Suppliers to washing-machine makers put together the transit bolts that lock a drum for shipping. Done by hand, the work is slow, and a half-driven screw can slip through. They need an automatic assembly machine with vibratory feeders. It takes the four parts loose from bulk and delivers finished bolts, good and faulty ones apart. One operator fills it and takes the bolts away. It runs two shifts a day in a dry factory hall.

The bolt is fixed:
- **Sleeve:** plastic, 21 mm across and 77 long, with an 18 mm nose over the top 25 and an 8 mm bore.
- **Bush:** rubber, 36 × 25 mm, with a 26 × 10 neck and a 17.5 bore. It is pressed onto the nose, neck down.
- **Washer:** steel, 30 × 2 mm. Its hook is 10 wide, stands 33 from the axis and reaches 34 down.
- **Screw:** 7 × 104 mm shank, 18 flange, 10 hexagon. It drops in until it stands 24 proud, then cuts its thread in a 3 mm lip at the sleeve's foot.

We build special machines. We have our own fabrication, machining and assembly shops, and regular suppliers of castings, mouldings, profiles, heat treatment, coatings and automation components.

| Need | Target |
|---|---|
| Machines a year | 10 |
| Output | at least 15 bolts a minute |
| Pressing the bush | up to 600 N |
| Cutting the thread | up to 1.0 N m |
| Faults | no bolt with a missing part or proud screw among the good ones |
| Floor, with boxes, doors shut | 3.5 × 3.0 m |
| Height | 2.5 m |
| Filling height | 1.5 m |
| Mass | 2,000 kg, in sections up to 1,000 kg |
| Supply | 230 V single-phase, 50 Hz, 32 A point, 3 kW at work; air at 0.6 MPa |
| Safety | ISO 13857, IEC 60204-1 |

## Design

## Four seconds for one bolt

Fifteen bolts a minute leave 4 s each. In that time a sleeve, bush, washer and screw must be placed, the bush pressed, the screw driven, the result checked and the bolt removed. That makes eight operations, so they have to run side by side.

| Choice | Taken | Rejected, and why |
|---|---|---|
| Transfer | dial with eight nests | One robot: five transfers in 4 s leave 0.8 s each. Straight pallet line: a return strand needs more carriers, and each one affects the press and probe heights |
| Dial drive | cam indexer | Servo table: every step is 45°, so free positioning gains nothing, and the cam locks the dial without a control loop |
| Feeders | own cabinets around the cell | On the cell's table: the squares round bowls 0.5 to 0.72 m across take about 1.35 of its 1.68 m², which leaves little more than the dial's own square |
| Screws | hang by the flange in an 8 mm slot | Lying down: each 112 mm screw must then be swung upright at the gripper |

## A dial that stays true to its tools

The nests stand on a 450 mm circle, 172 mm apart, which leaves room for the 120 mm wide press cylinder.

Dial and nests have an inertia of about 0.7 kg m². A smooth 45° step in 0.8 s peaks near 7 rad/s², so it needs 0.7 × 7 = 5 N m. The indexer is rated at 50. A geared brake motor drives it by belt.

All posts stand on one 20 mm steel table. Its 24 post-pin holes and the indexer's hole and slot are cut in one set-up. The slot gives the second dowel 1 mm each way along the line between the pins, because the bought unit's pin spacing varies. At the farthest nest the nominal play is (0.015 + 0.025) / 231 × 314 + 0.015 = 0.07 mm. The dial's spigot and dowel can add (0.015 + 0.015) / 45 × 225 + 0.015 = 0.17 mm. The press pin has 0.2 mm of radial play in the sleeve, so the dial must be turned true to it before its screws are tightened.

## Pressing and driving

A 40 mm cylinder gives 0.6 × 1,257 = 754 N. At 225 mm radius that would put 170 N m of tilt on the indexer. A steel anvil therefore stands under the dial as a stop, and the bolt in its top is set 0.05 mm below the dial's lowest point. As a beam 250 mm wide and 165 long, the dial bends by only FL³/3EI = 0.1 mm under this load, which would not close a gap of 0.2. A gap of 0.05 closes at 754 × 0.05 / 0.1 = 377 N. Until then the indexer takes all the tilt, 377 × 0.225 = 85 N m, which must be agreed with its supplier. Run-out widens the gap at the other nests. With 0.05 mm of it the dial no longer touches there, and the indexer takes the full 170 N m, so the run-out must be measured at all eight stops.

The servo and 3:1 gearbox give 3.6 N m, limited to 1.2. The sleeve must not turn meanwhile, so a 32 mm cylinder presses a urethane pad on it with 483 N. At a friction of 0.5 the pad alone holds 483 × 0.5 × 0.0105 = 2.5 N m, and the nest's far wall adds its own friction. The socket slides 15 mm against a spring to find the hexagon.

The driver's feed pushes with up to 247 N and has no anvil. With some 4 kg of carriage on top, the tilt of (247 + 40) × 0.225 = 65 N m must be agreed with the indexer's supplier.

## Handing over one part at a time

At each track's end an air-driven shuttle takes one part aside and shuts off the queue. The screw's shuttle is a fork that holds the shank plumb.

The loaders share one pattern: a horizontal and a vertical ball guide, 16 mm cylinders and a 40 N gripper. Sleeve, bush and washer need 50 mm of lift. The screw needs 150, which carries its point 70 mm above the washer. The washer's fingers spread inside its hole, clear of the hook.

The unloader is the slowest. Six moves of 150 mm at 300 mm/s and two jaw moves take 3.2 s. Driving 24 mm at 1,000 rpm takes 1.4 s if the pitch is 1 mm. With approach, return and dial step that station needs 3.1 s.

## Shaking the bowls, not the cell

Each bowl stands on leaning leaf springs over a heavy iron base on rubber mounts. A 50 × 3 mm leaf, free over 96 mm, has 12EI/L³ = 314 N/mm. The screw bowl's twelve leaves give 3.8 kN/mm, which suits 38 kg of effective mass at 50 Hz. At full twist the leaves see 3Etδ/L² ≈ 110 MPa.

Gaps of 1 to 1.5 mm part the vibrating tracks, and parts step down at each one. The screw's two steel rails weigh 3.8 kg, or about 4.6 with their bar, strips and twelve queued screws, against the linear feeder's limit of 5.

The bowl tooling sorts by shape. A cam pushes off bushes that do not stand on their necks. Only a flat washer with its hook hanging passes a low wiper. Sensors and air jets reject sleeves and washers that still come wrongly.

## Keeping faulty bolts out

A sprung plunger feels the head. A seated head pushes it in by 3 mm, a missing washer leaves 1, and an undriven screw gives 27.

The unloader grips the bush, so it also clears a proud screw. If the bush is missing, the sleeve stays in its nest, a sensor sees it and the dial does not step.

Bolts fall onto a flap that rests toward the reject lane. Each lane is 125 mm wide, more than a bolt's 112 mm length, so none can wedge across it.

## Making ten a year

Ten sets do not justify moulds or press tools. The 40 drive bases a year do justify foundry patterns.

| Pieces | Material | Process and what it asks |
|---|---|---|
| Frames | mild steel S235 | sawn tube, welded, painted |
| Table | mild steel S235 | laser cut, then portal milled |
| Panels, base doors | steel DC01 | laser cut, doors folded, powder coated |
| Hood | aluminium 6063-T6, polycarbonate | sawn slotted profile, milled panes |
| Dial, posts, slides | aluminium 6061-T6 | milled plate and flat bar, anodised |
| Nests | steel C45 | turned, pin holes reamed in a jig |
| Shuttles, most fingers | steel C45 | milled |
| Press tool, socket, spindle | alloy steel 42CrMo4 | turned; tool and socket hardened, spindle's bearing seat ground |
| Drive bases; top members | cast iron; aluminium A356 | sand cast with 2° draft and 3 mm on machined faces |
| Leaf springs | spring steel | laser cut from hard strip |
| Bowls | stainless steel 304 | laser cut, rolled, welded, coated; conical floors spun |
| Part tracks; screw rails | aluminium 6061-T6; steel C45 | grooved bar, hard anodised; laser cut |
| Chute, liners | stainless steel 304, acetal | laser cut; the rubber bush would cling to bare steel |

Cylinders, guides, grippers, indexer, linear feeders and controls are bought.

## Air, wiring and access

Twenty-four air drives and two sorting nozzles use 26 valves on two manifolds. These and the electrics sit in the base, parted by a partition and reached from the rear. Hoses and leads drop through grommets in the table. Five door switches and three stop buttons cut motor power and air through a safety relay.

Assembly starts with the base's welded frame, then controls and chute. The table follows with most of its posts, then indexer, dial and all stations but the unloader. The hood's walls go on next, and the sleeve, bush and washer tracks pass through their windows. The unloader then goes in over the sleeve track, and roof and doors close the cell. Last come the feeders' cabinets, the screw track, the bowls, their magnet gaps set with shims, and the wiring.

## Check against the brief

| Target | Verdict |
|---|---|
| 15 bolts a minute | about 18 calculated without acceleration; to be tested |
| 600 N | cylinder met, 754 N; a true dial meets the anvil at 377 N by calculation; its run-out to be tested, the indexer's tilt to be agreed |
| 1.0 N m | drive met, limit 1.2 N m; sleeve's grip to be tested |
| Faults kept out | to be tested with faulty bolts |
| 3.5 × 3.0 m | met, 3.16 × 2.65 m over feet and totes |
| 2.5 m high | met, 2.19 m over the lamp |
| Filling at 1.5 m | met, highest bowl edge 1.36 m |
| 2,000 kg; sections 1,000 kg | estimated 1,500 and 800 kg; to be weighed |
| Supply | 32 A point met, 23 A with every load at its rating; 3 kW not shown, for an estimated 13 A × 230 V = 3.0 kW leaves no margin: the draw at work must be worked out load by load, and fewer bowls run at once if it is over; air drives sized at 0.6 MPa |
| Ten a year | the processes suit ten sets; the shops' hours for each machine must still be worked out against their capacity |
| Two shifts | endurance to be tested |
| ISO 13857, IEC 60204-1 | to be tested; windows leave about 5 to 7 mm round the tracks, but empty grooves are larger openings; the reach through them to moving parts must be worked out before release, and covers added where a hand gets there; the flap lies only about 0.6 m up the 125 mm chute lanes, within an arm's reach, so its force must be shown to be harmless or the chute guarded further |

I accept these weak spots, except the first, the third and the last, which stay open and must be cured before release:
- The screw bowl's outer rail is open, so a screw that fails to hang can fall onto the cabinet. It needs a catch tray under the rail, which isn't drawn yet.
- Bowl tooling must be trimmed by hand with real parts.
- The bush bowl, half full, holds about 4.8 litres. At 40 cm³ a loose bush that is some 120 bushes, or 8 minutes, and the heap then already stands above the lower edge of the return window. Whether one operator can keep up is therefore open: a hopper must refill this bowl, or the buyer must be asked whether such short rounds will do.
- The upper front doors open only 68° and 50°, and the front base doors are blocked until the screw feeder is moved.
- Acrylic cuts cleanly on the laser but is more brittle than polycarbonate. A knocked pane could break into sharp pieces and open the guard, so panes and roof are polycarbonate, milled to shape, which costs more and scratches sooner.
- The bowls stand uncovered, so their noise is not contained and can harm the operator's hearing: protection from noise is missed. Each needs a sound hood that can be filled at 1.5 m, the front one made to lift off because the upper front doors swing out over its bowl, and the noise must then be measured where the operator stands. Still to be worked out are the hoods' lining, stands that keep them off the shaking bowls, openings for tracks and cords, and the filling lids. Over the front bowl's edge only 0.14 m is left for one. The model does not have these hoods yet.

design.py (build123d, millimetres) builds the pieces and their assembly, and ends with product, the parts list, where each made piece names the folder of its shop programs. Part 1 of 6:

FILE: design.py
"""Transit bolt assembly machine: an eight-nest dial in a guarded cell, fed by four vibratory bowls."""

import functools
import math
from collections import defaultdict, namedtuple
from contextlib import contextmanager

from build123d import *


# ---------------------------------------------------------------- materials and finishes
STEEL, SHEET, C45, CHROMOLY, SPRING = "mild steel S235", "steel DC01", "steel C45", "alloy steel 42CrMo4", "spring steel"
STAINLESS, IRON, ALLOY = "stainless steel 304", "cast iron", "aluminium A356"
ALUMINIUM, EXTRUDED = "aluminium 6061-T6", "aluminium 6063-T6"
GREY, PALE, WHITE = "#c6c3c2 paint", "#d2d0d0 paint", "#e0ded8 paint"
BLUE, NAVY, BLACK, GREEN = "#5468c4 paint", "#21378c paint", "#151417 paint", "#0f7a48 paint"
BRIGHT, HARD_COAT, ZINC, DARK, PLASTIC = "aluminium", "black anodised aluminium", "zinc steel", "blackened steel", "black plastic"

# ---------------------------------------------------------------- cabinets
Cabinet = namedtuple("Cabinet", "w d top tube wall")  # outside width and depth, height of the frame's top, tube size
BASE = Cabinet(1400, 1200, 780, 60, 4)
FRONT = Cabinet(870, 790, 788, 40, 3)
SIDE = Cabinet(600, 560, 744, 40, 3)
FRAME_Z, FOOT_PLATE_T = 120, 16
TABLE_T, FRONT_TOP_T, SIDE_TOP_T, FRONT_OVERHANG = 20, 12, 6, 5
TABLE_Z = BASE.top + TABLE_T
TOP_SCREW_IN = 60  # from the ends of the side rails
PANEL_T, PANEL_GAP, PANEL_RECESS = 1.5, 2, 2
LUG_W, LUG_T, LUG_HOLE, LUG_END = 30, 5, 18, 22
DOOR_RIM, DOOR_GAP, PIVOT_GAP, PIVOT_IN = 22, 3, 6, 11
LOCK_IN, LOCK_Z, LOCK_HOLE, LOCK_CAM_T = 42, 450, 22.3, 3
RivetNut = namedtuple("RivetNut", "d length thread")
RIVET_NUTS, RIVET_HEAD = {6: RivetNut(9, 15, 9), 10: RivetNut(13, 21, 12)}, 0.6
BASE_HINGE_Z = (320, 640)
CROSS_RAILS, FLOOR_T = (-540, 575), 3
FLOOR_Z = FRAME_Z + BASE.tube + FLOOR_T
FRONT_AT, RIGHT_AT, LEFT_AT, REAR_AT = (75, -1020), (1190, -40), (-1015, -510), (-1325, 170)

# ---------------------------------------------------------------- hood
PROFILE, SLOT_W, SLOT_LIP, SLOT_DEPTH, CORE_D = 40, 8.5, 4.3, 12.3, 6.8  # 40 x 40 profile, slot 8
HOOD_H, KEY_HOLE = 1050, 7  # the hole passes the 5 mm key of a connector screw
POST_X, POST_Y = (BASE.w - PROFILE) / 2, (BASE.d - PROFILE) / 2
SILL_Z, HEAD_Z = TABLE_Z + PROFILE / 2, TABLE_Z + HOOD_H - PROFILE / 2
MID_Z, PANEL_RAIL_Z, HEADER_RAIL_Z, MULLION_X = 1300, 1314, 1686, -212
REAR_MID_Z = MID_Z + PROFILE  # a side's rear transom lies higher than its front one, so that neither covers the other's key hole
HOLD_DOWN = 0.7  # share of a sill's half length at which it is screwed to the table
PANE_T, PANE_IN = 8, 11.5
SKIN_T, SKIN_RIM = 1.2, (9.9, 12)  # a sheet panel's side rims bear on the slots' sloping flanks
WINDOW_PLAY, CORD_ASIDE, CORD_Z = 5, {"sleeve": 60, "bush": -65, "washer": 65}, 1040  # round a track where it enters; its bowl's cord beside it
STILE_W, STILE_T, GLAZING_T, GLAZING_IN, HINGE_GAP = 40, 30, 5, 7, 2
DOOR_W = 422
KEY_IN, KEY_PITCH, KEY_T = 95, 24, 5  # the switch's key lies so far from the door's free edge
Door = namedtuple("Door", "z0 z1 hinges handle w", defaults=[DOOR_W])  # heights above the floor
UPPER = Door(MID_Z + PROFILE / 2 + HINGE_GAP, HEAD_Z - PROFILE / 2 - HINGE_GAP, (1408, 1722), 1565)
LOWER = Door(SILL_Z + PROFILE / 2 + HINGE_GAP, PANEL_RAIL_Z - PROFILE / 2 - HINGE_GAP, (920, 1214), 1067)
REAR = Door(LOWER.z0, UPPER.z1, (1000, 1650), 1325, POST_X - PROFILE - 2 * HINGE_GAP)
NAME_PLATE, NAME_PLATE_AT = (140, 76, 0.8), (-553, 1757)
TIE_X, TIE_T, NUT_PITCH = -50, 3, 40
HINGE_H, HINGE_T, HINGE_PITCH, HINGE_PIN, HANDLE_PITCH = 50, 5, 28, 7, 120
SCREEN_AT, SCREEN, SCREEN_CUT = (-499, 1528), (271, 213), (244, 186)
SCREEN_SCREWS = [(x, y) for x in (-129, 129) for y in (-70, 70)]
BUTTON_X, BUTTON_Z = (-320, -268), (1585, 1470)
LAMP_AT, LAMP_H = (-588, -500), 355

# ---------------------------------------------------------------- the bolt that is put together
SLEEVE_D, SLEEVE_L, SLEEVE_NOSE_D, SLEEVE_NOSE_L, SLEEVE_BORE = 21, 77, 18, 25, 8
# The screw drops freely through the bore until its point sits in a lip at the foot, moulded 6.2 across. Driven, it cuts its thread there.
SLEEVE_MOUTH, SLEEVE_LIP = 11, 3  # like every thread, the lip is drawn at the major diameter
BUSH_D, BUSH_L, BUSH_NECK_D, BUSH_NECK_L, BUSH_BORE = 36, 25, 26, 10, 17.5
WASHER_D, WASHER_T, WASHER_HOLE, HOOK_R, HOOK_W, HOOK_L = 30, 2, 9, 33, 10, 34
SHANK_D, SHANK_L, FLANGE_D, HEAD_AF, HEAD_H = 7, 104, 18, 10, 8
BUSH_PROUD, THREAD_PROUD = 12, 24  # how far bush and screw stand up before they are pressed and driven

# ---------------------------------------------------------------- dial
DIAL_AT, DIAL_D, DIAL_T, DIAL_Z, NEST_R, NESTS = (150, -20), 550, 20, 965, 225, 8
DIAL_SPIGOT, DIAL_BOLT_R = 40, 45
NEST_H, NEST_DEPTH, NEST_D, NEST_FLANGE, NEST_HOLE, NEST_HOLE_R = 56, 26, 36, (64, 10), 14, 24
NEST_Z = DIAL_Z + DIAL_T + NEST_H - NEST_DEPTH  # where the sleeve stands
WASHER_Z = NEST_Z + SLEEVE_L
BUSH_Z = WASHER_Z - BUSH_L + BUSH_PROUD
HEAD_SEAT_Z = WASHER_Z + WASHER_T
STATIONS = ["sleeve", "bush", "press", "washer", "screw", "driver", "probe", "unload"]
FIRST_STATION = 112.5
INPUT_Y, INPUT_Z, INPUT_D, PULLEY_X, PULLEY_D, PULLEY_W, BELT_CENTRES = 80, 62, 22, -147, 62.5, 34, 200  # HTD 5M, 40 teeth
BELT_W = 25
INDEXER_BOLTS = [(x, y) for x in (-70, 70) for y in (-85, 145)]
INDEXER_PINS, DIAL_PIN_ANGLE = [(-70, -60), (70, 124)], 30
PIN_SLOT_L, PIN_SLOT_W, PIN_SLOT_DEPTH = 8, 6.05, 12  # the indexer's first dowel sits in a hole of the table, its second in this slot
MOTOR_PLATE_X, MOTOR_PLATE_T, MOTOR_PLATE_W, MOTOR_BOLT, MOTOR_PLATE_SCREW = -114, 16, 116, 36, 40
BELT_GUARD_X, BELT_GUARD_W, GUARD_FOOT_H, GUARD_BACK_PITCH = PULLEY_X - PULLEY_W / 2 - 5, MOTOR_PLATE_W + 3.2, 20, 40
BeltGuard = namedtuple("BeltGuard", "h rim screws")  # screws: their distances from the table
UPPER_GUARD, LOWER_GUARD = BeltGuard(106, 71, [GUARD_FOOT_H / 2]), BeltGuard(179, 71, [40, 140])

# ---------------------------------------------------------------- stations, sizes
Loader = namedtuple("Loader", "heading reach lift tip post spacer", defaults=[0])  # tip: height of the finger tips when down; post: its distance from the nest
LONG_FINGER = 36  # the unloader's fingers reach so much further down, past a proud head to the bush
LOADERS = {
    "sleeve": Loader(84, 100, 50, NEST_Z + 65, 100),
    "bush": Loader(140, 100, 50, BUSH_Z + 8.5, 100),
    "washer": Loader(247.5, 100, 50, WASHER_Z + 0.2, 100),
    "screw": Loader(285, 100, 150, HEAD_SEAT_Z + THREAD_PROUD + 0.4, 100),
    "unload": Loader(8, 150, 150, WASHER_Z - 13 + LONG_FINGER, 150, 55),
}
PLATE_T, GUIDE_H, BEAM_T, BEAM_H, POST_T, POST_W, POST_H = 12, 16, 15, 50, 30, 60, 640
SLIDE_Y = 16
CARRIAGE_Y = SLIDE_Y + PLATE_T + GUIDE_H
BEAM_Y = CARRIAGE_Y + PLATE_T + GUIDE_H
POST_FACE_Y = BEAM_Y + BEAM_T
FINGER_L, JAW_STROKE, JAW_HOLES = 22, 3, (8, 22)
JAW_BITE, WASHER_BITE, LONG_BITE, CLAMP_BITE = 2.5, 1.8, 1.5, 18  # where they meet the part, short of the stroke's end
SLIDE_Z, SLIDE_W, GRIPPER_SCREWS_Z = (46, 260), 40, (54, 74)  # heights in a loader count from the finger tips
BLOCK_Z, CARRIAGE_Z, CARRIAGE_W, REACH_Z = 220, 170, 60, 290
BLOCK_HOLES = [(x, y) for x in (-12.5, 12.5) for y in (-12.5, 12.5)]  # MGN15H
RAIL_L, RAIL_END = {50: 140, 100: 180, 150: 230}, 42  # MGN15 rail by stroke; from its end to the block at rest
RAIL_SCREWS = {50: (10, 90, 130), 100: (10, 90, 170), 150: (10, 130, 210)}
BRACKET_PITCH, POST_PITCH = 30, 30
PIN_TIGHT, PIN_SLIP, PIN_IN = 5.97, 6.03, 10  # two 6 mm dowels locate each post and the indexer on the table, and one clocks the dial
SHUTTLE_STROKE, SHUTTLE_Z, SHUTTLE_HALF, SHUTTLE_SEAT = 40, 1040, 30, 10
# reach: from the first part's axis back to the shuttle's flank, which parts it from the second. eye: height of the sensor. x: place on the air slide.
Pocket = namedtuple("Pocket", "width depth reach eye x")
POCKETS = {
    "sleeve": Pocket(SLEEVE_D + 1, 20, SLEEVE_D / 2, 6, 16),
    "bush": Pocket(BUSH_NECK_D + 1, 7, BUSH_D / 2, 2.5, 16),
    "washer": Pocket(WASHER_D + 1, 3, WASHER_D / 2, -15, 36),
    "screw": Pocket(SHANK_D + 1.6, SHANK_L + 6, 8, -18, -30),
}
AIR_SLIDE, AIR_SLIDE_BOLT, AIR_SLIDE_TAPS = (76, 44, 32), 13, [(-24, -14), (-24, 14)]
FORK_W, FORK_H, FORK_PITCH, HOOK_SLOT = 40, 124, 24, 11  # the screw's shuttle is a fork; its slide lies below the tips of the hanging screws
HEAD_STOP_W, HEAD_STOP_SCREWS, FORK_POST = 28, (15, 38), (-45, 25, -17, 23)
PRESS_STROKE, PRESS_TOOL_H, PRESS_POST, PRESS_POST_X, PRESS_BACK = 50, 30, (40, 80, 500), 60, 27
PRESS_Z = WASHER_Z + PRESS_STROKE + PRESS_TOOL_H  # underside of the ram plate, raised
PRESS_BOLTS = [(y, z) for y in (-25, 25) for z in (42, 92)]
PRESS_FEET = [(x, y) for x in (-10, 10) for y in (-27, 27)]
FEED_STROKE, CLAMP_STROKE, FLOAT = 100, 20, 15
SOCKET_Z = HEAD_SEAT_Z + 3 + FEED_STROKE  # heights in the driver count from the socket's mouth, raised
SOCKET_L, SPRING_L, SHAFT_Z, PIN_Z = 60, 40, (30, 205), 45
HOUSING_Z, MOTOR_SEAT_Z, DRIVER_BLOCK_Z, DRIVER_TOP_Z = (110, 140), 240, 163, 255
COLUMN_X, COLUMN_W, DRIVER_PLATE_T = 85, 70, 16
DRIVER_FACE_X = COLUMN_X - GUIDE_H - DRIVER_PLATE_T
DRIVER_PITCH, SERVO_BOLT_R, CAP_SCREW_Y, SPIGOT_SEAT, BEARING_D = 48, 35, 22, 50.04, 32
COLLAR_D, SOCKET_AF, SOCKET_DRILL, PIN_SLOT = 20, HEAD_AF + 0.15, 10.1, 3.2
CLAMP_Z, CLAMP_BORE, COLUMN_T = NEST_Z + NEST_DEPTH + 9, 32, 40  # the clamp passes between the nest and the washer's hook
PROBE_HEADING, PROBE_POST_X, PROBE_SLIDE_Z, PROBE_ARM_Z = 10, 70, 1240, 1200
PLUNGER_STROKE, PLUNGER_HOME, PLUNGER_D, PLUNGER_FOOT, PLUNGER_SPRING_L = 30, 3, 6, 5, 50  # a head that is home pushes the plunger in by 3, an undriven one by 27
EYE_POST, EYE_POST_X = (40, 15), 60
DROP_D, DROP_Z, FLAP_Z, FLAP_TILT = 88.9, (773, 1000), 710, 40
# The flap rests toward the reject lane of a closed chute, which leaves the base by the rear, and swings over for each good bolt.
# A lane is wider and higher than a bolt is long, so that none can wedge across it.
HANGER, CHUTE_TILT, LID_TILT, CHUTE_T, CHUTE_Z, CHUTE_OUT, LANE_IN = (300, 130, 123), 40, 45, 2, 594, 35, 25  # CHUTE_Z: its floor under the drop tube
TOTE, REJECT_TOTE, TOTE_OFF = (400, 600, 220), (300, 400, 220), 12
HANGER_SCREWS = [(x, y) for x in (-100, 100) for y in (-30, 30)]
CONTROL_AT, CONTROL_W, CONTROL_RIM, RAIL_ROWS = (-270, 330), 460, 25, (695, 530, 345, 240)
CONTROL_SCREW_X, DIN_L = 180, 430
RAIL_STARTS = (18, 18, 18, 240)  # from each rail's end to its first device; the fibre amplifiers sit under the terminals
AMPLIFIER = (10, 65, 34)
PARTITION_Y, PARTITION_TOP = (170, BASE.d / 2 - BASE.tube), 660  # it parts the electrics from the air bay, and carries the valves just inside that bay's door
MANIFOLD_AT, MANIFOLD_PITCH, VALVES, VALVE_PITCH = [(370, 390), (370, 560)], 290, 13, 20  # y and z
AIR_UNIT_AT, AIR_UNIT_PITCH = (600, 400), 110
SIDE_STOP_Y, ISOLATOR_Y, SIDE_BUTTON_Z = 470, 370, 650  # in each side panel, by the rear corner: an emergency stop, and the main switch or the air's hand valve
GROMMET_D, CORD_GROMMET_D, CORD_GROMMET_AT, PLAIN_WASHER_T = 40, 25, (290, 1175), 1.6

# ---------------------------------------------------------------- bowl drives, inside
# hand: 1 conveys anticlockwise. height: from the base's shoulder to the bowl. leaves: in each of the four spring packs.
Drive = namedtuple("Drive", "base_d base_t cover_d cover_h height spring_r leaves foot_r hand cover_screws")
LARGE = Drive(496, 40, 494, 198, 202, 205, 3, 220, 1, 120)
MEDIUM = Drive(400, 45, 396, 222, 220, 155, 2, 168, 1, 12)
SMALL = Drive(386, 45, 375, 188, 185, 145, 2, 180, -1, 12)
LEAN, LEAF, LEAF_PITCH, LEAF_BOLTS, SEAT_H, CLAMP_T = 15, (50, 164, 3), 130, (-13, 13), 17, 8
LEAF_GAP, LEAF_BOLT, LEAF_HOLE_D = 1, 10, 10.5  # steel spacers at the clamps keep the leaves off each other and off the seats
PLINTH_H, COVER_T, SEAM_ANGLE, SPIDER_T, SPIDER_BOLT_Z, DRAFT, STOCK = 14, 1.5, -10, 42, 24, 2, 3
SHIM_T = 1  # under the magnet, chosen to set its gap
MAGNET_H, MAGNET_GAP, MAGNET_PITCH, ARMATURE, ARMATURE_SCREWS = 90, 0.5, 130, (110, 60, 16), [(-40, 0), (40, 0)]
HOLDING_HOLE, HOLDING_Y, CORD_Y = 9, 80, 110
TWIST, SHAKE = 0.15, 0.12  # degrees: at the controller's highest setting, and at work
MOUNT_FOOT, MOUNT_LUG, PEDESTAL, SPIDER_HUB = (64, 18), 44, (170, 54), 170
DISH_T, DISH_RIM, LUG_BACK, CAST_FILLET, COVER_PLAY = 32, 26, 22, 4, 0.2

# ---------------------------------------------------------------- feed lines
# heading: of the straight track. side: the escapement moves to its left (1) or right. run: from the bowl's tangent point to the
# escapement. outlet: the part of that which belongs to the bowl. r: from the bowl's axis to the line. floor, under: top and underside
# of the track. feeders: from the escapement back to each linear feeder. mount, sag: free height of the rubber mounts, and what they
# give under drive, bowl and half a fill; they are drawn loaded. feet: their angle.
Feed = namedtuple("Feed", "heading side run outlet r floor under feeders unit drive stand_z mount sag feet")
Feeder = namedtuple("Feeder", "length w h bolt taps force")
SHORT_FEEDER, LONG_FEEDER = Feeder(200, 70, 105, 88, (-70, 70), (60, 90)), Feeder(300, 70, 130, 138, (-110, -40, 40, 110), (200, 300))
SIDE_Z = SIDE.top + SIDE_TOP_T
LINES = {
    "sleeve": Feed(174, 1, 1090, 270, 249.5, NEST_Z + 50, 1055, [415], LONG_FEEDER, MEDIUM, SIDE_Z, 30, 1.5, 76),
    "bush": Feed(-12, -1, 1205, 330, 252, BUSH_Z, 1055, [395], LONG_FEEDER, SMALL, SIDE_Z, 20, 0.5, 227),
    "washer": Feed(-4, 1, 1015, 250, 230, WASHER_Z, 1047, [568, 250], SHORT_FEEDER, SMALL, SIDE_Z, 30, 1, 67),
    "screw": Feed(105, 1, 652, 60, 340, HEAD_SEAT_Z + THREAD_PROUD + 150, 1137, [450], LONG_FEEDER, LARGE, TABLE_Z, 55, 3, 272),
}
FED = ["sleeve", "bush", "washer"]  # their tracks are milled bars that stand on the table
TRACK_GAP, STEP_DOWN, BOWL_STEP, FLARE = 1, 0.5, 1.5, (2.5, 15)  # parts step down at every hand-over, into a flared mouth
# sides of the bar and flanks of its groove count from the line, to its left; top and bottom of the groove from the running face.
# A washer lies on the bar and hangs its hook into the rebate at the right
Channel = namedtuple("Channel", "sides flanks top bottom")
HOOK_PLAY, WASHER_BAR_W, OUTLET_ASIDE = 0.8, 30, {"sleeve": 0, "bush": 0, "washer": 1.5}
CHANNELS = {
    "sleeve": Channel((-18, 18), (-SLEEVE_D / 2 - 0.5, SLEEVE_D / 2 + 0.5), 40, 0),
    "bush": Channel((-25, 25), (-BUSH_D / 2 - 0.5, BUSH_D / 2 + 0.5), 18, 0),
    "washer": Channel((-HOOK_R - HOOK_PLAY, WASHER_BAR_W - HOOK_R - HOOK_PLAY), (-HOOK_R - 12, WASHER_T - HOOK_R + HOOK_PLAY), 0, WASHER_T - HOOK_L - 1),
}
# A cover leaves a sleeve too little room to fall over, and a washer or a screw's flange too little to climb its neighbour.
# gap: over the running face. leg: its depth. screw: from its top down to the screws
Cover = namedtuple("Cover", "gap leg screw")
COVERS = {"sleeve": Cover(SLEEVE_L + 1.5, 55, 48), "washer": Cover(WASHER_T + 1.4, 50, 44), "screw": Cover(HEAD_H + 0.6, 25, 19)}
COVER_WALL, COVER_SCREW_IN, SLEEVE_COVER_X, SLOPE_PLAY = 2, 25, 58, 0.6
QUEUES = {"sleeve": 25 * SLEEVE_D, "bush": 13 * BUSH_D, "washer": 20 * WASHER_D, "screw": 12 * FLANGE_D}  # a sensor stops the bowl while its queue is this long
RISER, PILLAR_D, PILLAR_PITCH = (220, 80, 12), 30, 110
JACKS, JACK_L, JACK_IN, NUT_H = [(x, y) for x in (-95, 95) for y in (-25, 25)], 85, 12, 8.4  # a riser stands between nuts on four M10 studs, which set its height and level
JACK_H = {"sleeve": 25, "bush": 25, "washer": 25, "screw": 45}
SCREW_SLOT, SCREW_RAIL_T, SCREW_RAIL_H, SCREW_BAR, SCREW_KNEE, RAIL_LEAD = 8, 6, 26, (240, 15), 285, (1.5, 6)
SHANK_WINDOW, RAIL_WINDOW = 16, 34  # widths of the keyhole by which the screws enter the hood

# ---------------------------------------------------------------- bowls; heights count from the bowl's underside
BOWL_T, BOWL_DISC_T, CONE_T, HUB, WELD_GAP = 3, 6, 2, (30, 26), 0.1
BOWL_BOLT_R, CONE_FLAT_R, CONE_HOLE = 68, 88, 8
SMALL_R, LARGE_R, BUTTED = 178, 270, 359.7  # a closed ring leaves a root gap for its weld
SPIRAL_W, OUTER_TRACK_W = {SMALL_R: 36, LARGE_R: 40}, {"sleeve": 40, "bush": 40, "washer": 31}
RAMP_W, RAMP_FENCE_AT = 25, 392  # the sleeves' ramp takes a single file: a second sleeve drops into the pan before the fence begins
# The outer track starts at an angle and a level, and falls while it sweeps round; its return gutter lies one step lower.
Turn = namedtuple("Turn", "start sweep level fall step guard")
WASHER_TURN = Turn(-10, -264, 155, 88, 38, 82)
BUSH_TURN = Turn(-25, -257, 84, 20, 36, 50)
SLEEVE_TURN = Turn(170, 170, 154, 0, 56, 53)
SLEEVE_RAMP = Turn(340, 104, 154, 4, 0, 20)
LAST_TURNS = {"bush": BUSH_TURN, "washer": WASHER_TURN}
GATE_SPAN, WIDE_GATE, CATCH_PAN_Z, CATCH_PAN_H = 50, 65, 62, 67
CATCH_PAN = (125, 305, -200, 220)
PAN_OFF, PAN_R, PAN_Z, SLOT_OFF, DECK_Z, DECK_T = 15, 325, 88, 28, 173, 5  # pan and hanging slot of the large bowl stand off centre
DECK_START, SLOT_START, RAIL_W, BAND_H, GUARD_R = 135, 222, 14, 65, 368
# The spiral inside the drum starts flush with the floor, in a notch so many quarter turns from the drive's feet, and ends at the gate
Spiral = namedtuple("Spiral", "quarters gate span level")
SPIRALS = {
    "sleeve": Spiral(-7, SLEEVE_TURN.start - GATE_SPAN, GATE_SPAN, SLEEVE_TURN.level),
    "bush": Spiral(2, BUSH_TURN.start + WIDE_GATE, WIDE_GATE, BUSH_TURN.level),
    "washer": Spiral(10, WASHER_TURN.start + WIDE_GATE, WIDE_GATE, WASHER_TURN.level),
    "screw": Spiral(-9, DECK_START + 5, GATE_SPAN, DECK_Z),
}
DROP_IN = (11, 38)  # width and sweep of the slot's first stretch, where a straight shank falls through the curve
# The washers' selector. A hook that points inward drops over the outer track's edge, and its disc lies flat. Only such a washer passes under the
# low wiper; hook up, propped, on edge or doubled, it is swept into the gutter, and falls into the sump, whose wiper lies under the hanging hooks.
# A fence then leads the hooks into the outlet's rebate, which squares them. A wiper under the spiral draws off washers that hang there
SELECTOR_AT, SELECTOR_R, SELECTOR_GAP, UNHOOK_AT, UNHOOK_R = -160, 190, 3.2, 62, (146, 104)
SUMP_AT, SUMP_SWEEP, SUMP_Z, SUMP_H = -170, -45, 26, 44
FENCE_R, FENCE_OFF, FENCE_Z, WASHER_STAY_AT = 164, 34, (40, 75), 45
NOTCH, WIPER_H, STAY = 22, 24, (110, 36, 21)
OUTLET_WEB_SWEEP = 36  # from the outlet's start up to its stay
# The bowl's maker trims wipers, cam and sorters, and adds small strips; those strips are left out
SORTER, SORTER_PITCH, SORTER_AT, NECK_CAM_AT, NECK_CAM_REACH = (30, 14, 12), 16, {"sleeve": 380, "washer": -176}, -150, 28
BAND_SCREWS, GUARD_CROSS = [(255, 30), (280, 46), (338, 46)], (208, 34, 32, 6)  # angle and height over the deck; the cross slot's length and width

EAST, NORTH, UP = Vector(1, 0, 0), Vector(0, 1, 0), Vector(0, 0, 1)
WEST, SOUTH, DOWN = -EAST, -NORTH, -UP
CUT = Mode.SUBTRACT
PITCH = {3: 0.5, 4: 0.7, 5: 0.8, 6: 1, 8: 1.25, 10: 1.5, 12: 1.75, 16: 2}
CLEAR = {3: 3.4, 4: 4.5, 5: 5.5, 6: 6.6, 8: 9, 10: 11, 12: 13.5, 16: 17.5}


def polar(r, angle, z=0):
    return Vector(r * math.cos(math.radians(angle)), r * math.sin(math.radians(angle)), z)


def nest_angle(station):
    return FIRST_STATION + 360 / NESTS * STATIONS.index(station)


def nest_at(station):
    return Vector(*DIAL_AT) + polar(NEST_R, nest_angle(station))


def pick_up(station):
    return nest_at(station) + polar(LOADERS[station].reach, LOADERS[station].heading)


def along_line(part, back=0, left=0):
    """A point on a feed line, so far back from its escapement."""
    line = LINES[part]
    return pick_up(part) + polar(left - line.side * SHUTTLE_STROKE, line.heading + 90) - polar(back, line.heading)


def feeder_place(part, k=0):
    """Under the middle of a track's bar; each length lies a step to the left of the next."""
    line, middle = LINES[part], sum(CHANNELS[part].sides) / 2 if part in FED else 0
    return site_at(along_line(part, line.feeders[k], middle + raised(part, k) - STEP_DOWN), line.heading)


def raised(part, k=0):
    """How far a length of track stands over its shuttle."""
    return STEP_DOWN * (len(LINES[part].feeders) - k)


def bowl_at(part):
    line = LINES[part]
    return along_line(part, line.run, line.r * line.drive.hand) - Vector(SLOT_OFF if part == "screw" else 0, 0)


def drive_z(part):
    return LINES[part].stand_z + MOUNT_FOOT[1] + LINES[part].mount - LINES[part].sag


def bowl_z(part):
    return drive_z(part) + LINES[part].drive.base_t + LINES[part].drive.height


# ================================================================ features
# Holes, sections, folds and rolls are recorded with each piece, so that its programs work from the same sizes.
Drilling = namedtuple("Drilling", "d at way depth through thread pitch tap_depth sink bore ream", defaults=(0, 0, 0, 0, None, False))
Stock = namedtuple("Stock", "section length")
Fold = namedtuple("Fold", "w h t rims")
Roll = namedtuple("Roll", "centre r t start sweep z0 z1 rise windows")
Coil = namedtuple("Coil", "r w t start sweep z rise")
Turning = namedtuple("Turning", "outside inside")
PIECES, SHAPES, FEATURES = {}, {}, []


def enter(name, make, entry):
    @functools.cache
    def build():
        FEATURES.clear()
        part = make()
        part.features, part.entry, part.label = list(FEATURES), entry, name
        return part

    build.piece = name
    PIECES[name], SHAPES[name] = entry, build
    return build


def title(make):
    return make.__name__.removeprefix("make_").replace("_", " ").capitalize()


def made(material, finish, **more):
    return lambda make: enter(title(make), make, dict(folder=make.__name__.removeprefix("make_"), material=material, finish=finish, **more))


def bought(name, finish, grams, **more):
    return lambda make: enter(title(make), make, dict(bought=name, finish=finish, grams=grams, **more))


def standard_part(name):
    return lambda make: enter(title(make), make, dict(bought=name))


def in_colour(name, make, finish):
    """The same shape under another coat."""
    return enter(name, make, PIECES[make.piece] | dict(finish=finish))


def thread(male, d, at, way, length, pitch=None):
    return {"male": male, "d": d, "pitch": pitch or PITCH[d], "from": list(Vector(at)), "to": list(Vector(at) + way * length)}


def female(d, spots, way, length, pitch=None):
    return [thread(False, d, at, way, length, pitch) for at in spots]


def block(x0, x1, y0, y1, z0, z1, mode=Mode.ADD):
    with Locations((min(x0, x1), min(y0, y1), min(z0, z1))):
        Box(abs(x1 - x0), abs(y1 - y0), abs(z1 - z0), align=Align.MIN, mode=mode)


def slab(w, h, z0, z1, mode=Mode.ADD):
    block(-w / 2, w / 2, -h / 2, h / 2, z0, z1, mode)


def rounds(d, spots, way, length, mode=Mode.ADD):
    with Locations(*[Plane(Vector(at), z_dir=way) for at in spots]):
        Cylinder(d / 2, length, align=(Align.CENTER, Align.CENTER, Align.MIN), mode=mode)


def disc(d, z0, z1, mode=Mode.ADD):
    rounds(d, [(0, 0, z0)], UP, z1 - z0, mode)


def hexagon(af, z0, z1, mode=Mode.ADD):
    with BuildSketch(Plane.XY.offset(z0)) as flats:
        RegularPolygon(af / 2, 6, major_radius=False)
    extrude(flats.sketch, z1 - z0, mode=mode)


def prism(points, z0, z1, plane=Plane.XY, mode=Mode.ADD):
    """An outline drawn on a plane and extruded; a third number in a point rounds that corner."""
    with BuildSketch(plane.offset(z0)) as outline:
        Polygon(*[p[:2] for p in points], align=None)
        for p in points:
            if len(p) > 2:
                fillet(outline.vertices().sort_by_distance((*p[:2], 0))[0], p[2])
    extrude(outline.sketch, z1 - z0, dir=plane.z_dir, mode=mode)


def turned(outside, inside=()):
    """A body of revolution about Z from (diameter, z) points, listed upward."""
    core = [(d / 2, z) for d, z in inside] or [(0, outside[0][1]), (0, outside[-1][1])]
    with BuildSketch(Plane.XZ) as half:
        Polygon(*[(d / 2, z) for d, z in outside], *core[::-1], align=None)
    revolve(half.sketch, Axis.Z)
    FEATURES.append(Turning(list(outside), list(inside)))


def holes(d, spots, way, depth, through=True, ream=False):
    rounds(d, spots, way, depth, CUT)
    FEATURES.extend(Drilling(d, Vector(at), way, depth, through, ream=ream) for at in spots)


def tapped(m, spots, way, depth, through=False, pitch=None):
    """A blind thread is drilled three pitches deeper."""
    pitch = pitch or PITCH[m]
    drilled = depth if through else depth + 3 * pitch
    rounds(m, spots, way, depth, CUT)
    if not through:
        rounds(round(m - pitch, 1), spots, way, drilled, CUT)
    FEATURES.extend(Drilling(round(m - pitch, 1), Vector(at), way, drilled, through, m, pitch, depth) for at in spots)


def counterbored(m, spots, way, depth):
    seat = {3: (6, 3.5), 4: (8, 4.5), 5: (10, 5.5), 8: (15, 9)}[m]
    rounds(CLEAR[m], spots, way, depth, CUT)
    rounds(seat[0], spots, way, seat[1], CUT)
    FEATURES.extend(Drilling(CLEAR[m], Vector(at), way, depth, True, bore=seat) for at in spots)


def sunk_holes(d, mouth, spots, way, depth):
    rounds(d, spots, way, depth, CUT)
    with Locations(*[Plane(Vector(at), z_dir=way) for at in spots]):
        Cone(mouth / 2, d / 2 - 0.2, (mouth - d) / 2 + 0.2, align=(Align.CENTER, Align.CENTER, Align.MIN), mode=CUT)
    FEATURES.extend(Drilling(d, Vector(at), way, depth, True, sink=mouth) for at in spots)


def countersunk(m, spots, way, depth):
    sunk_holes(CLEAR[m], round(2.24 * m, 2), spots, way, depth)  # ISO 10642


def rivet_nut_holes(m, spots, way, wall):
    sunk_holes(RIVET_NUTS[m].d, RIVET_NUTS[m].d + 2 * RIVET_HEAD, spots, way, wall)


def pin_holes(spots):
    """In the foot of a post that is drawn lying."""
    holes(PIN_SLIP, spots, NORTH, PIN_IN + 5, through=False, ream=True)


def corner_pins(w, t):
    return [(s * (w / 2 - 6), 0, t / 2 + s * (t / 2 - 6)) for s in (-1, 1)]


def at_height(points, z):
    return [(x, y, z) for x, y in points]


def box_tube(size, wall, length):
    with BuildSketch() as section:
        RectangleRounded(size, size, wall + 1)
        RectangleRounded(size - 2 * wall, size - 2 * wall, 1, mode=CUT)
    extrude(section.sketch, length)
    FEATURES.append(Stock(dict(type="box", w=size, h=size, wall=wall, r=wall + 1), length))


def round_tube(d, wall, length):
    disc(d, 0, length)
    disc(d - 2 * wall, 0, length, CUT)
    FEATURES.append(Stock(dict(type="tube", d=d, wall=wall), length))


def flat_bar(w, h, length):
    slab(w, h, 0, length)
    FEATURES.append(Stock(dict(type="rect", w=w, h=h), length))


def angle_bar(leg, wall, length):
    prism([(0, 0), (leg, 0), (leg, wall), (wall, wall), (wall, leg), (0, leg)], 0, length)
    FEATURES.append(Stock(dict(type="angle", w=leg, h=leg, wall=wall), length))


def channel_bar(w, h, wall, length):
    block(-w / 2, w / 2, 0, h, 0, length)
    block(wall - w / 2, w / 2 - wall, wall, h, 0, length, CUT)
    FEATURES.append(Stock(dict(type="channel", w=w, h=h, wall=wall), length))


def extrusion(outline, voids, core_d, length):
    """An aluminium profile along Z with a screw port in its middle."""
    with BuildSketch() as section:
        Polygon(*outline, align=None)
        for void in voids:
            Polygon(*void, align=None, mode=CUT)
        Circle(core_d / 2, mode=CUT)
    extrude(section.sketch, length, dir=UP)
    port = [tuple(polar(core_d / 2, a))[:2] for a in range(0, 360, 15)]
    FEATURES.append(Stock(dict(type="polygon", outline=outline, holes=[*voids, port]), length))


def folded(w, h, t, rim, sides="NESW", side_rim=None):
    """A sheet on z = 0, w by h outside, whose named edges are folded up to the height rim on an inside radius of t.

    side_rim: height of the rims E and W, if they differ, and how far short of each corner they stop.
    """
    bend, rims = 2 * t, {}
    x0, x1 = -w / 2 + bend * ("W" in sides), w / 2 - bend * ("E" in sides)
    y0, y1 = -h / 2 + bend * ("S" in sides), h / 2 - bend * ("N" in sides)
    block(x0, x1, y0, y1, 0, t)
    edges = {"E": ((x1, y1, 0), EAST, y1 - y0), "W": ((x0, y0, 0), WEST, y1 - y0), "N": ((x0, y1, 0), NORTH, x1 - x0), "S": ((x1, y0, 0), SOUTH, x1 - x0)}
    for side in sides:
        (start, out, length), (height, short) = edges[side], side_rim if side_rim and side in "EW" else (rim, 0)
        rims[side] = height, length - 2 * short
        with BuildSketch(Plane(start, x_dir=out, z_dir=out.cross(UP)).offset(short)) as flange:
            with BuildLine():
                RadiusArc((0, 0), (bend, bend), -bend)
                Polyline((bend, bend), (bend, height), (t, height), (t, bend))
                RadiusArc((t, bend), (0, t), t)
                Line((0, t), (0, 0))
            make_face()
        extrude(flange.sketch, length - 2 * short, dir=out.cross(UP))
    FEATURES.append(Fold(w, h, t, rims))


def upright(angle, centre=(0, 0)):
    """The half plane through an upright axis at that angle: x is the radius, y the height."""
    return Plane(Vector(*centre), x_dir=polar(1, angle), z_dir=polar(1, angle - 90))


def sector(r0, r1, z0, z1, start, sweep, centre=(0, 0), mode=Mode.ADD):
    with BuildSketch(upright(min(start, start + sweep), centre)) as section:
        with Locations((r0, z0)):
            Rectangle(r1 - r0, z1 - z0, align=Align.MIN)
    revolve(section.sketch, Axis((*centre, 0), UP), abs(sweep), mode=mode)


def helix(r, z, start, sweep, rise):
    """A helix from its lower end."""
    if rise < 0:
        z, start, sweep, rise = z + rise, start + sweep, -sweep, -rise
    path = Edge.make_helix(rise * 360 / abs(sweep), rise, r, lefthand=sweep < 0)
    return Pos(0, 0, z) * Rot(0, 0, start) * path, start, z


def rolled(r, t, z0, z1, start=0, sweep=360, rise=0, windows=(), centre=(0, 0)):
    """A strip rolled to the outside radius r. Windows are (start, sweep, z0, z1)."""
    if rise:
        path, angle, z = helix(r - t / 2, z0, start, sweep, rise)
        with BuildSketch(upright(angle)) as section:
            with Locations((r - t, z)):
                Rectangle(t, z1 - z0, align=Align.MIN)
        add(Solid.sweep(section.sketch.face(), path, is_frenet=True))
    else:
        sector(r - t, r, z0, z1, start, sweep, centre)
    for a, span, low, high in windows:
        sector(r - t - 1, r + 1, low, high, a, span, centre, CUT)
    FEATURES.append(Roll(centre, r, t, start, sweep, z0, z1, rise, windows))


def coiled(r0, r1, top, start, sweep, rise):
    """A flat bar rolled on edge into a helical track; top is its level at the start."""
    r = (r0 + r1) / 2
    path, angle, z = helix(r, top - BOWL_T / 2, start, sweep, rise)
    with BuildSketch(upright(angle)) as section:
        with Locations((r, z)):
            Rectangle(r1 - r0, BOWL_T)
    add(Solid.sweep(section.sketch.face(), path, is_frenet=True))
    FEATURES.append(Coil(r, r1 - r0, BOWL_T, start, sweep, top - BOWL_T / 2, rise))


# ================================================================ standard parts
SCREW_HEADS = {
    "Cap screw": ("ISO4762", {3: (5.5, 3), 4: (7, 4), 5: (8.5, 5), 6: (10, 6), 8: (13, 8), 10: (16, 10)}),
    "Button screw": ("ISO7380", {4: (7.6, 2.2), 5: (9.5, 2.75), 6: (10.5, 3.3), 8: (14, 4.4)}),
    "Sunk screw": ("ISO10642", {m: (2.24 * m, 0.62 * m) for m in (3, 4, 5, 6, 8, 10)}),
    "Hex bolt": ("ISO4017", {8: (13, 5.3), 10: (16, 6.4), 12: (18, 7.5)}),
}


@functools.cache
def fastener(kind, m, length):
    standard, heads = SCREW_HEADS[kind]
    d, h = heads[m]

    def make_fastener():
        with BuildPart() as p:
            if kind == "Sunk screw":
                turned([(m, -length), (m, -h), (d, 0)])
                hexagon(0.6 * m, -0.4 * m, 0, CUT)
            elif kind == "Button screw":
                turned([(m, -length), (m, 0), (d, 0), (d, 0.15 * h), (0.8 * d, 0.65 * h), (0.42 * d, h)])
                hexagon(0.6 * m, 0.4 * h, h, CUT)
            elif kind == "Cap screw":
                turned([(m, -length), (m, 0), (d, 0), (d, h)])
                hexagon(0.8 * m, 0.45 * h, h, CUT)
            else:
                disc(m, -length, 0)
                hexagon(d, 0, h)
        return p.part

    return enter(f"{kind} M{m}x{length}", make_fastener, dict(bought=f"{standard} M{m}x{length}"))


cap, button, sunk, bolt = (functools.partial(fastener, kind) for kind in SCREW_HEADS)


@functools.cache
def dowel(d, length):
    def make_dowel():
        with BuildPart() as p:
            turned([(0.8 * d, 0), (d, 0.1 * d), (d, length - 0.1 * d), (0.8 * d, length)])
        return p.part

    return enter(f"Dowel {d}x{length}", make_dowel, dict(bought=f"ISO2338 {d}x{length}"))


@standard_part("ISO4032 M5")
def make_nut():
    with BuildPart() as p:
        hexagon(8, 0, 4.7)
        disc(5, 0, 4.7, CUT)
    return p.part


@standard_part("ISO4032 M10")
def make_lock_nut():
    with BuildPart() as p:
        hexagon(16, 0, NUT_H)
        disc(10, 0, NUT_H, CUT)
    return p.part


@standard_part(f"ROD M10x{JACK_L}")
def make_jack_stud():
    with BuildPart() as p:
        disc(10, -JACK_L, 0)
    return p.part


@functools.cache
def rivet_nut(m):
    d, length, threaded = RIVET_NUTS[m]

    def make_rivet_nut():
        with BuildPart() as p:  # without the collar that is upset behind the wall
            turned([(d, -length), (d, -RIVET_HEAD), (d + 2 * RIVET_HEAD, 0)], [(m, -length), (m, threaded - length), (CLEAR[m], threaded - length), (CLEAR[m], 0)])
        return p.part

    entry = dict(bought=f"flush rivet nut M{m}", finish=ZINC, material=STEEL, grams=round(m * m / 10, 1), threads=female(m, [(0, 0, -length)], UP, threaded))
    return enter(f"Rivet nut M{m}", make_rivet_nut, entry)


EARTH_LUG = Vector(16, 0, 5)


@bought("earth weld stud M6 with toothed washer, ring lug and nut", "brass", 12, material=STEEL)
def make_earth_stud():
    with BuildPart() as p:
        turned([(12, 0), (12, 4), (6, 4), (6, 16)])
        hexagon(10, 4, 11)
        rounds(6, [UP * EARTH_LUG.Z], EAST, EARTH_LUG.X)
    return p.part


@bought("earth screw M6 x 12 with toothed washer and ring lug", "brass", 9, material=STEEL, threads=[thread(True, 6, (0, 0, 0), DOWN, 10)])
def make_earth_screw():
    with BuildPart() as p:
        turned([(6, -10), (6, 0), (12, 0), (12, 4)])
        hexagon(10, 4, 8)
        rounds(6, [UP * EARTH_LUG.Z], EAST, EARTH_LUG.X)
    return p.part


@standard_part("ISO7089 M8")
def make_plain_washer():
    with BuildPart() as p:
        turned([(16, 0), (16, PLAIN_WASHER_T)], [(8.4, 0), (8.4, PLAIN_WASHER_T)])
    return p.part


@bought("panel nut M22 x 1.5", ZINC, 8, threads=female(22, [(0, 0, 0)], UP, 5, 1.5))
def make_panel_nut():
    with BuildPart() as p:
        hexagon(27, 0, 5)
        disc(22, 0, 5, CUT)
    return p.part


def open_grommet(d, t):
    """Its bead snaps out behind a wall of thickness t."""
    with BuildPart() as p:
        turned([(d - 2, -t - 4), (d + 1.5, -t), (d, -t), (d, 0), (d + 8, 0), (d + 6, 3)], [(d - 5, -t - 4), (d - 5, 3)])
    return p.part


@bought("open grommet for a 40 hole in 20 plate", "black rubber", 14, material="rubber EPDM")
def make_grommet():
    return open_grommet(GROMMET_D, TABLE_T)


@bought("open grommet for a 25 hole in sheet", "black rubber", 4, material="rubber EPDM")
def make_cord_grommet():
    return open_grommet(CORD_GROMMET_D, SKIN_T)


@bought("open grommet for a 25 hole in 8 plate", "black rubber", 5, material="rubber EPDM")
def make_pane_grommet():
    return open_grommet(CORD_GROMMET_D, PANE_T)


# ================================================================ cabinets
def clear_height(c):
    return c.top - FRAME_Z - 2 * c.tube


def leg(c):
    with BuildPart() as p:
        box_tube(c.tube, c.wall, c.top - FRAME_Z)
    return p.part


def rail(c, length, from_ends, offset=0, m=6):
    """A frame tube with two holes in its +Y wall, which vent it for welding and take rivet nuts where something is screwed on."""
    with BuildPart() as p:
        box_tube(c.tube, c.wall, length)
        rivet_nut_holes(m, [(offset, c.tube / 2, z) for z in (from_ends, length - from_ends)], SOUTH, c.wall)
    return p.part


def long_rail(c):
    return rail(c, c.w - 2 * c.tube, PIVOT_GAP + PIVOT_IN, c.tube / 2 - PIVOT_IN)


def short_rail(c, m=6):
    return rail(c, c.d - 2 * c.tube, TOP_SCREW_IN, m=m)


def top_screws(c):
    return [(sx * (c.w - c.tube) / 2, sy * (c.d / 2 - c.tube - TOP_SCREW_IN)) for sx in (-1, 1) for sy in (-1, 1)]


def foot_plate(c):
    with BuildPart() as p:
        with BuildSketch():
            RectangleRounded(c.tube, c.tube, c.wall + 1)
        extrude(amount=FOOT_PLATE_T)
        tapped(16, [(0, 0, FOOT_PLATE_T)], DOWN, FOOT_PLATE_T, through=True)
    return p.part


def lug(c):
    """The strip behind a panel's edge; it also stops a door."""
    length = clear_height(c) - 2 * PANEL_GAP
    with BuildPart() as p:
        flat_bar(LUG_W, LUG_T, length)
        tapped(5, [(LUG_HOLE - LUG_W / 2, LUG_T / 2, z) for z in (LUG_END, length - LUG_END)], SOUTH, LUG_T, through=True)
    return p.part


def panel_screws(c, span):
    return [(sx * (span / 2 - c.tube - LUG_HOLE), sy * (clear_height(c) / 2 - PANEL_GAP - LUG_END)) for sx in (-1, 1) for sy in (-1, 1)]


def panel(c, span, buttons=()):
    with BuildPart() as p:
        with BuildSketch():
            RectangleRounded(span - 2 * c.tube - 2 * PANEL_GAP, clear_height(c) - 2 * PANEL_GAP, 2)
        extrude(amount=PANEL_T)
        holes(CLEAR[5], at_height(panel_screws(c, span), PANEL_T), DOWN, PANEL_T)
        if buttons:
            holes(LOCK_HOLE, at_height(buttons, PANEL_T), DOWN, PANEL_T)
    return p.part


def stand_door_size(c):
    return c.w - 2 * c.tube - PIVOT_GAP - DOOR_GAP, clear_height(c) - 2 * DOOR_GAP


def stand_door(c):
    """Swings on two screws through its top and bottom rims."""
    w, h = stand_door_size(c)
    with BuildPart() as p:
        folded(w, h, PANEL_T, DOOR_RIM)
        holes(LOCK_HOLE, [(w / 2 + DOOR_GAP - LOCK_IN, (c.top + FRAME_Z) / 2 - LOCK_Z, PANEL_T)], DOWN, PANEL_T)
        for way in (NORTH, SOUTH):
            holes(8.3, [Vector(PIVOT_IN - w / 2, 0, PIVOT_IN) - way * h / 2], way, PANEL_T)
    return p.part


@made(STEEL, GREY)
def make_stand_leg():
    return leg(SIDE)


@made(STEEL, GREY)
def make_stand_long_rail():
    return long_rail(SIDE)


@made(STEEL, GREY)
def make_stand_short_rail():
    return short_rail(SIDE)


@made(STEEL, GREY)
def make_stand_foot_plate():
    return foot_plate(SIDE)


@made(STEEL, GREY)
def make_stand_lug():
    return lug(SIDE)


@made(SHEET, BLUE)
def make_stand_long_panel():
    return panel(SIDE, SIDE.w)


@made(SHEET, BLUE)
def make_stand_short_panel():
    return panel(SIDE, SIDE.d)


@made(SHEET, BLUE)
def make_stand_door():
    return stand_door(SIDE)


@made(STEEL, GREY)
def make_front_leg():
    return leg(FRONT)


@made(STEEL, GREY)
def make_front_long_rail():
    return long_rail(FRONT)


@made(STEEL, GREY)
def make_front_short_rail():
    return short_rail(FRONT)


@made(STEEL, GREY)
def make_front_lug():
    return lug(FRONT)


@made(SHEET, BLUE)
def make_front_long_panel():
    return panel(FRONT, FRONT.w)


@made(SHEET, BLUE)
def make_front_short_panel():
    return panel(FRONT, FRONT.d)


@made(SHEET, BLUE)
def make_front_door():
    return stand_door(FRONT)


def mount_screws(part):
    line = LINES[part]
    return [bowl_at(part) + polar(line.drive.foot_r + MOUNT_LUG, line.feet + 90 * k) for k in range(4)]


def riser_studs(part):
    return [seen(feeder_place(part, k), *spot) for k in range(len(LINES[part].feeders)) for spot in JACKS]


def stand_top(c, t, part, at, overhang=0):
    lift = Vector(-at[0], -at[1], t)
    with BuildPart() as p:
        with BuildSketch():
            RectangleRounded(c.w + 2 * overhang, c.d + 2 * overhang, 4)
        extrude(amount=t)
        countersunk(6, at_height(top_screws(c), t), DOWN, t)
        tapped(6, [spot + lift for spot in mount_screws(part)], DOWN, t, through=True)
        if c is FRONT:
            tapped(10, [spot + lift for spot in riser_studs(part)], DOWN, t, through=True)
    return p.part


@made(STEEL, "chrome")
def make_front_top():
    return stand_top(FRONT, FRONT_TOP_T, "screw", FRONT_AT, FRONT_OVERHANG)


@made(STEEL, "chrome")
def make_right_top():
    return stand_top(SIDE, SIDE_TOP_T, "sleeve", RIGHT_AT)

@made(STEEL, "chrome")
def make_left_top():
    return stand_top(SIDE, SIDE_TOP_T, "washer", LEFT_AT)


@made(STEEL, "chrome")
def make_rear_top():
    return stand_top(SIDE, SIDE_TOP_T, "bush", REAR_AT)


@made(STEEL, GREY)
def make_base_leg():
    return leg(BASE)


@made(STEEL, GREY)
def make_base_long_rail():
    return rail(BASE, BASE.w - 2 * BASE.tube, 4 * TOP_SCREW_IN)


@made(STEEL, GREY)
def make_base_short_rail():
    return short_rail(BASE, m=10)


@made(STEEL, GREY)
def make_base_door_post():
    return rail(BASE, clear_height(BASE), TOP_SCREW_IN)


@made(STEEL, GREY)
def make_base_foot_plate():
    return foot_plate(BASE)


@made(STEEL, GREY)
def make_base_lug():
    return lug(BASE)


@made(SHEET, BLUE)
def make_base_panel():
    return panel(BASE, BASE.d, [(y, SIDE_BUTTON_Z - (FRAME_Z + BASE.top) / 2) for y in (SIDE_STOP_Y, ISOLATOR_Y)])


BASE_DOOR = ((BASE.w - 3 * BASE.tube) / 2 - 2 * DOOR_GAP, clear_height(BASE) - 2 * DOOR_GAP)


def base_door(window=False):
    with BuildPart() as p:
        folded(*BASE_DOOR, PANEL_T, DOOR_RIM)
        holes(LOCK_HOLE, [(BASE_DOOR[0] / 2 + DOOR_GAP - LOCK_IN, 0, PANEL_T)], DOWN, PANEL_T)
        if window:
            x, half, z = (BASE.w - BASE.tube) / 4 - pick_up("unload").X, HANGER[0] / 2 + CHUTE_T + WINDOW_PLAY, (FRAME_Z + BASE.top) / 2
            y0, y1 = z - lid_z(APRON_Y, CHUTE_T) - 2, z - chute_z(CHUTE_END, -CHUTE_T) + WINDOW_PLAY
            prism([(x - half, y0, 3), (x + half, y0, 3), (x + half, y1, 3), (x - half, y1, 3)], 0, PANEL_T, mode=CUT)
    return p.part


@made(SHEET, BLUE)
def make_base_door():
    return base_door()


@made(SHEET, BLUE)
def make_valve_door():
    """Shuts round the chute's mouth"""
    return base_door(window=True)


def control_screws():
    return [(CONTROL_AT[0] + s * CONTROL_SCREW_X, CONTROL_AT[1] - 15) for s in (-1, 1)]


def air_unit_screws():
    return [(AIR_UNIT_AT[0], AIR_UNIT_AT[1] + s * AIR_UNIT_PITCH / 2) for s in (-1, 1)]


def floor_screws():
    return control_screws() + air_unit_screws() + chute_screws()


def manifold_screws():
    return [(y + s * MANIFOLD_PITCH / 2, z) for y, z in MANIFOLD_AT for s in (-1, 1)]


@made(STEEL, GREY)
def make_partition():
    with BuildPart() as p:
        block(*PARTITION_Y, FLOOR_Z, PARTITION_TOP, 0, FLOOR_T)
        rivet_nut_holes(6, at_height(manifold_screws(), FLOOR_T), DOWN, FLOOR_T)
    return p.part


MAINS_AT, AIR_INLET_AT = (-580, 370), (600, 505)
FLOOR_EARTH_AT, TABLE_EARTH_AT, DOOR_EARTH_AT, HOOD_EARTH_AT = (-200, 420), (-150, 440), (45, -120), (460, 960)


@made(STEEL, GREY)
def make_base_floor():
    """Lies on the inner quarter of the bottom rails, behind the doors and panels"""
    w, d = BASE.w - 2 * BASE.tube + 30, BASE.d - 2 * BASE.tube + 30
    with BuildPart() as p:
        with BuildSketch():
            Rectangle(w, d)
            with GridLocations(w, d, 2, 2):
                Rectangle(32, 32, mode=CUT)
            with GridLocations(0, d, 1, 2):
                Rectangle(BASE.tube + 2, 32, mode=CUT)
        extrude(amount=FLOOR_T)
        rivet_nut_holes(6, at_height(floor_screws(), FLOOR_T), DOWN, FLOOR_T)
        holes(LOCK_HOLE, at_height([MAINS_AT, AIR_INLET_AT], FLOOR_T), DOWN, FLOOR_T)
    return p.part


@bought("levelling foot M16 with lock nut, pad 80 with a hole for an M8 floor anchor", ZINC, 520, material=STEEL, threads=[thread(True, 16, (0, 0, FRAME_Z - FOOT_PLATE_T), UP, 35)])
def make_levelling_foot():
    seat = FRAME_Z - FOOT_PLATE_T
    with BuildPart() as p:
        turned([(80, 0), (80, 8), (34, 22), (16, 22), (16, seat + 35)])
        hexagon(24, 22, 32)
        hexagon(24, seat - 13, seat)
        rounds(CLEAR[8], [(0, -29, 0)], UP, 22, CUT)
    return p.part


LOCK = "flush cabinet lock with quarter-turn spindle"
CAM_Z = DOOR_RIM + LUG_T


@bought(LOCK, "chrome", 90, threads=[thread(True, 22, (0, 0, 0), UP, 14, 1.5)])
def make_lock():
    with BuildPart() as p:
        with BuildSketch(Plane.XY.offset(-4)):
            RectangleRounded(26, 78, 4)
        extrude(amount=4)
        disc(22, 0, 14)
        rounds(15, [(0, -22, -6), (0, 22, -6)], UP, 2)
        disc(12.1, -4, 14, CUT)
    return p.part


@bought(LOCK, DARK, 25, threads=female(5, [(0, 0, CAM_Z + LOCK_CAM_T)], DOWN, 12))
def make_lock_spindle():
    with BuildPart() as p:
        turned([(15, -6), (15, -4), (12, -4), (12, 14), (15, 14), (15, CAM_Z)])
        slab(8, 8, CAM_Z, CAM_Z + LOCK_CAM_T)
        tapped(5, [(0, 0, CAM_Z + LOCK_CAM_T)], DOWN, 12)
    return p.part


@made(STEEL, ZINC)
def make_lock_cam():
    with BuildPart() as p:
        with BuildSketch():
            SlotCenterPoint((7, 0), (14, 0), 18)
            Rectangle(8.2, 8.2, mode=CUT)
        extrude(amount=LOCK_CAM_T)
    return p.part


@bought("loose pin 5 x 42 with head, for a weld-on hinge", ZINC, 8, material=STEEL)
def make_hinge_pin():
    with BuildPart() as p:
        turned([(4, -21), (5, -20), (5, 21), (10, 21), (6, 25)])
    return p.part


@bought("frame half of a weld-on loose-pin hinge 10 x 42", GREY, 16, material=STEEL)
def make_pin_hinge_post():
    with BuildPart() as p:
        for s in (-1, 1):
            rounds(10, [(0, 0, s * 9)], UP * s, 12)
            block(-12, -2, 3, 6, s * 9, s * 21)
        block(-20, -12, 4.5, 6, -21, 21)
        disc(4.97, -21, 21, CUT)
    return p.part


@bought("door half of a weld-on loose-pin hinge 10 x 42", GREY, 12, material=STEEL)
def make_pin_hinge_leaf():
    with BuildPart() as p:
        disc(10, -8.9, 8.9)
        block(2, 14, 3, 6, -8.9, 8.9)
        disc(5.1, -9, 9, CUT)
    return p.part


@bought("shoulder screw 8 x 5, M6 x 14", ZINC, 9, material=STEEL, threads=[thread(True, 6, (0, 0, 0), DOWN, 14)])
def make_pivot_screw():
    with BuildPart() as p:
        turned([(6, -14), (6, 0), (8, 0), (8, 5), (12, 5), (12, 9)])
        hexagon(4, 6, 9, CUT)
    return p.part


@bought("nylon spacer 8.2 x 14 x 3", "white plastic", 0.4, material="PA6")
def make_pivot_washer():
    with BuildPart() as p:
        disc(14, 0, DOOR_GAP)
        disc(8.2, 0, DOOR_GAP, CUT)
    return p.part


# ================================================================ hood
def hood_profile(length, keys=(), cross_keys=(), ends=True):
    """Slotted profile. Its ends take M8 connector screws; keys are the holes along X and Y through which these are tightened."""
    h = PROFILE / 2
    slot = [(SLOT_W / 2, h), (SLOT_W / 2, h - SLOT_LIP), (10, h - SLOT_LIP), (10, h - 6.5), (5.5, h - SLOT_DEPTH)]
    side = [(h - 1.5, h), *slot, *[(-x, y) for x, y in slot[::-1]], (1.5 - h, h)]
    void = [(12.5, 12.5), (17.5, 12.5), (17.5, 17.5), (12.5, 17.5)]
    quarters = [lambda x, y: (x, y), lambda x, y: (-y, x), lambda x, y: (-x, -y), lambda x, y: (y, -x)]
    with BuildPart() as p:
        extrusion([turn(*v) for turn in quarters for v in side], [[turn(*v) for v in void] for turn in quarters], CORE_D, length)
        if ends:
            tapped(8, [(0, 0, 0)], UP, 20)
            tapped(8, [(0, 0, length)], DOWN, 20)
        if keys:
            holes(KEY_HOLE, [(h - SLOT_DEPTH, 0, z) for z in keys], WEST, 2 * (h - SLOT_DEPTH))
        if cross_keys:
            holes(KEY_HOLE, [(0, h - SLOT_DEPTH, z) for z in cross_keys], SOUTH, 2 * (h - SLOT_DEPTH))
    return p.part


LONG_L, SIDE_L, MULLION_L = 2 * POST_X - PROFILE, 2 * POST_Y - PROFILE, HOOD_H - 2 * PROFILE
LEFT_BAY, RIGHT_BAY = POST_X + MULLION_X - PROFILE, POST_X - MULLION_X - PROFILE
SIDE_BAY = POST_Y - PROFILE
POST_KEYS = [z - TABLE_Z for z in (SILL_Z, MID_Z, REAR_MID_Z, HEAD_Z)]
LONG_KEYS = [LONG_L / 2, LONG_L / 2 + MULLION_X]


def hold_downs(length):
    return [length / 2 * (1 + s * HOLD_DOWN) for s in (-1, 1)]


@made(EXTRUDED, BRIGHT)
def make_hood_post():
    return hood_profile(HOOD_H, POST_KEYS, POST_KEYS, ends=False)


@made(EXTRUDED, BRIGHT)
def make_panel_post():
    return hood_profile(HOOD_H, [z - TABLE_Z for z in (SILL_Z, PANEL_RAIL_Z, HEADER_RAIL_Z, HEAD_Z)], POST_KEYS, ends=False)


@made(EXTRUDED, BRIGHT)
def make_long_sill():
    return hood_profile(LONG_L, cross_keys=LONG_KEYS + hold_downs(LONG_L))


@made(EXTRUDED, BRIGHT)
def make_side_sill():
    return hood_profile(SIDE_L, cross_keys=[SIDE_L / 2, *hold_downs(SIDE_L)])


@made(EXTRUDED, BRIGHT)
def make_long_head_rail():
    return hood_profile(LONG_L, cross_keys=LONG_KEYS)


@made(EXTRUDED, BRIGHT)
def make_side_head_rail():
    return hood_profile(SIDE_L, cross_keys=[SIDE_L / 2])


@made(EXTRUDED, BRIGHT)
def make_front_mullion():
    return hood_profile(MULLION_L, [z - TABLE_Z - PROFILE for z in (MID_Z, HEADER_RAIL_Z)])


@made(EXTRUDED, BRIGHT)
def make_mullion():
    return hood_profile(MULLION_L, [z - TABLE_Z - PROFILE for z in (MID_Z, REAR_MID_Z)])


@made(EXTRUDED, BRIGHT)
def make_panel_rail():
    return hood_profile(LEFT_BAY)
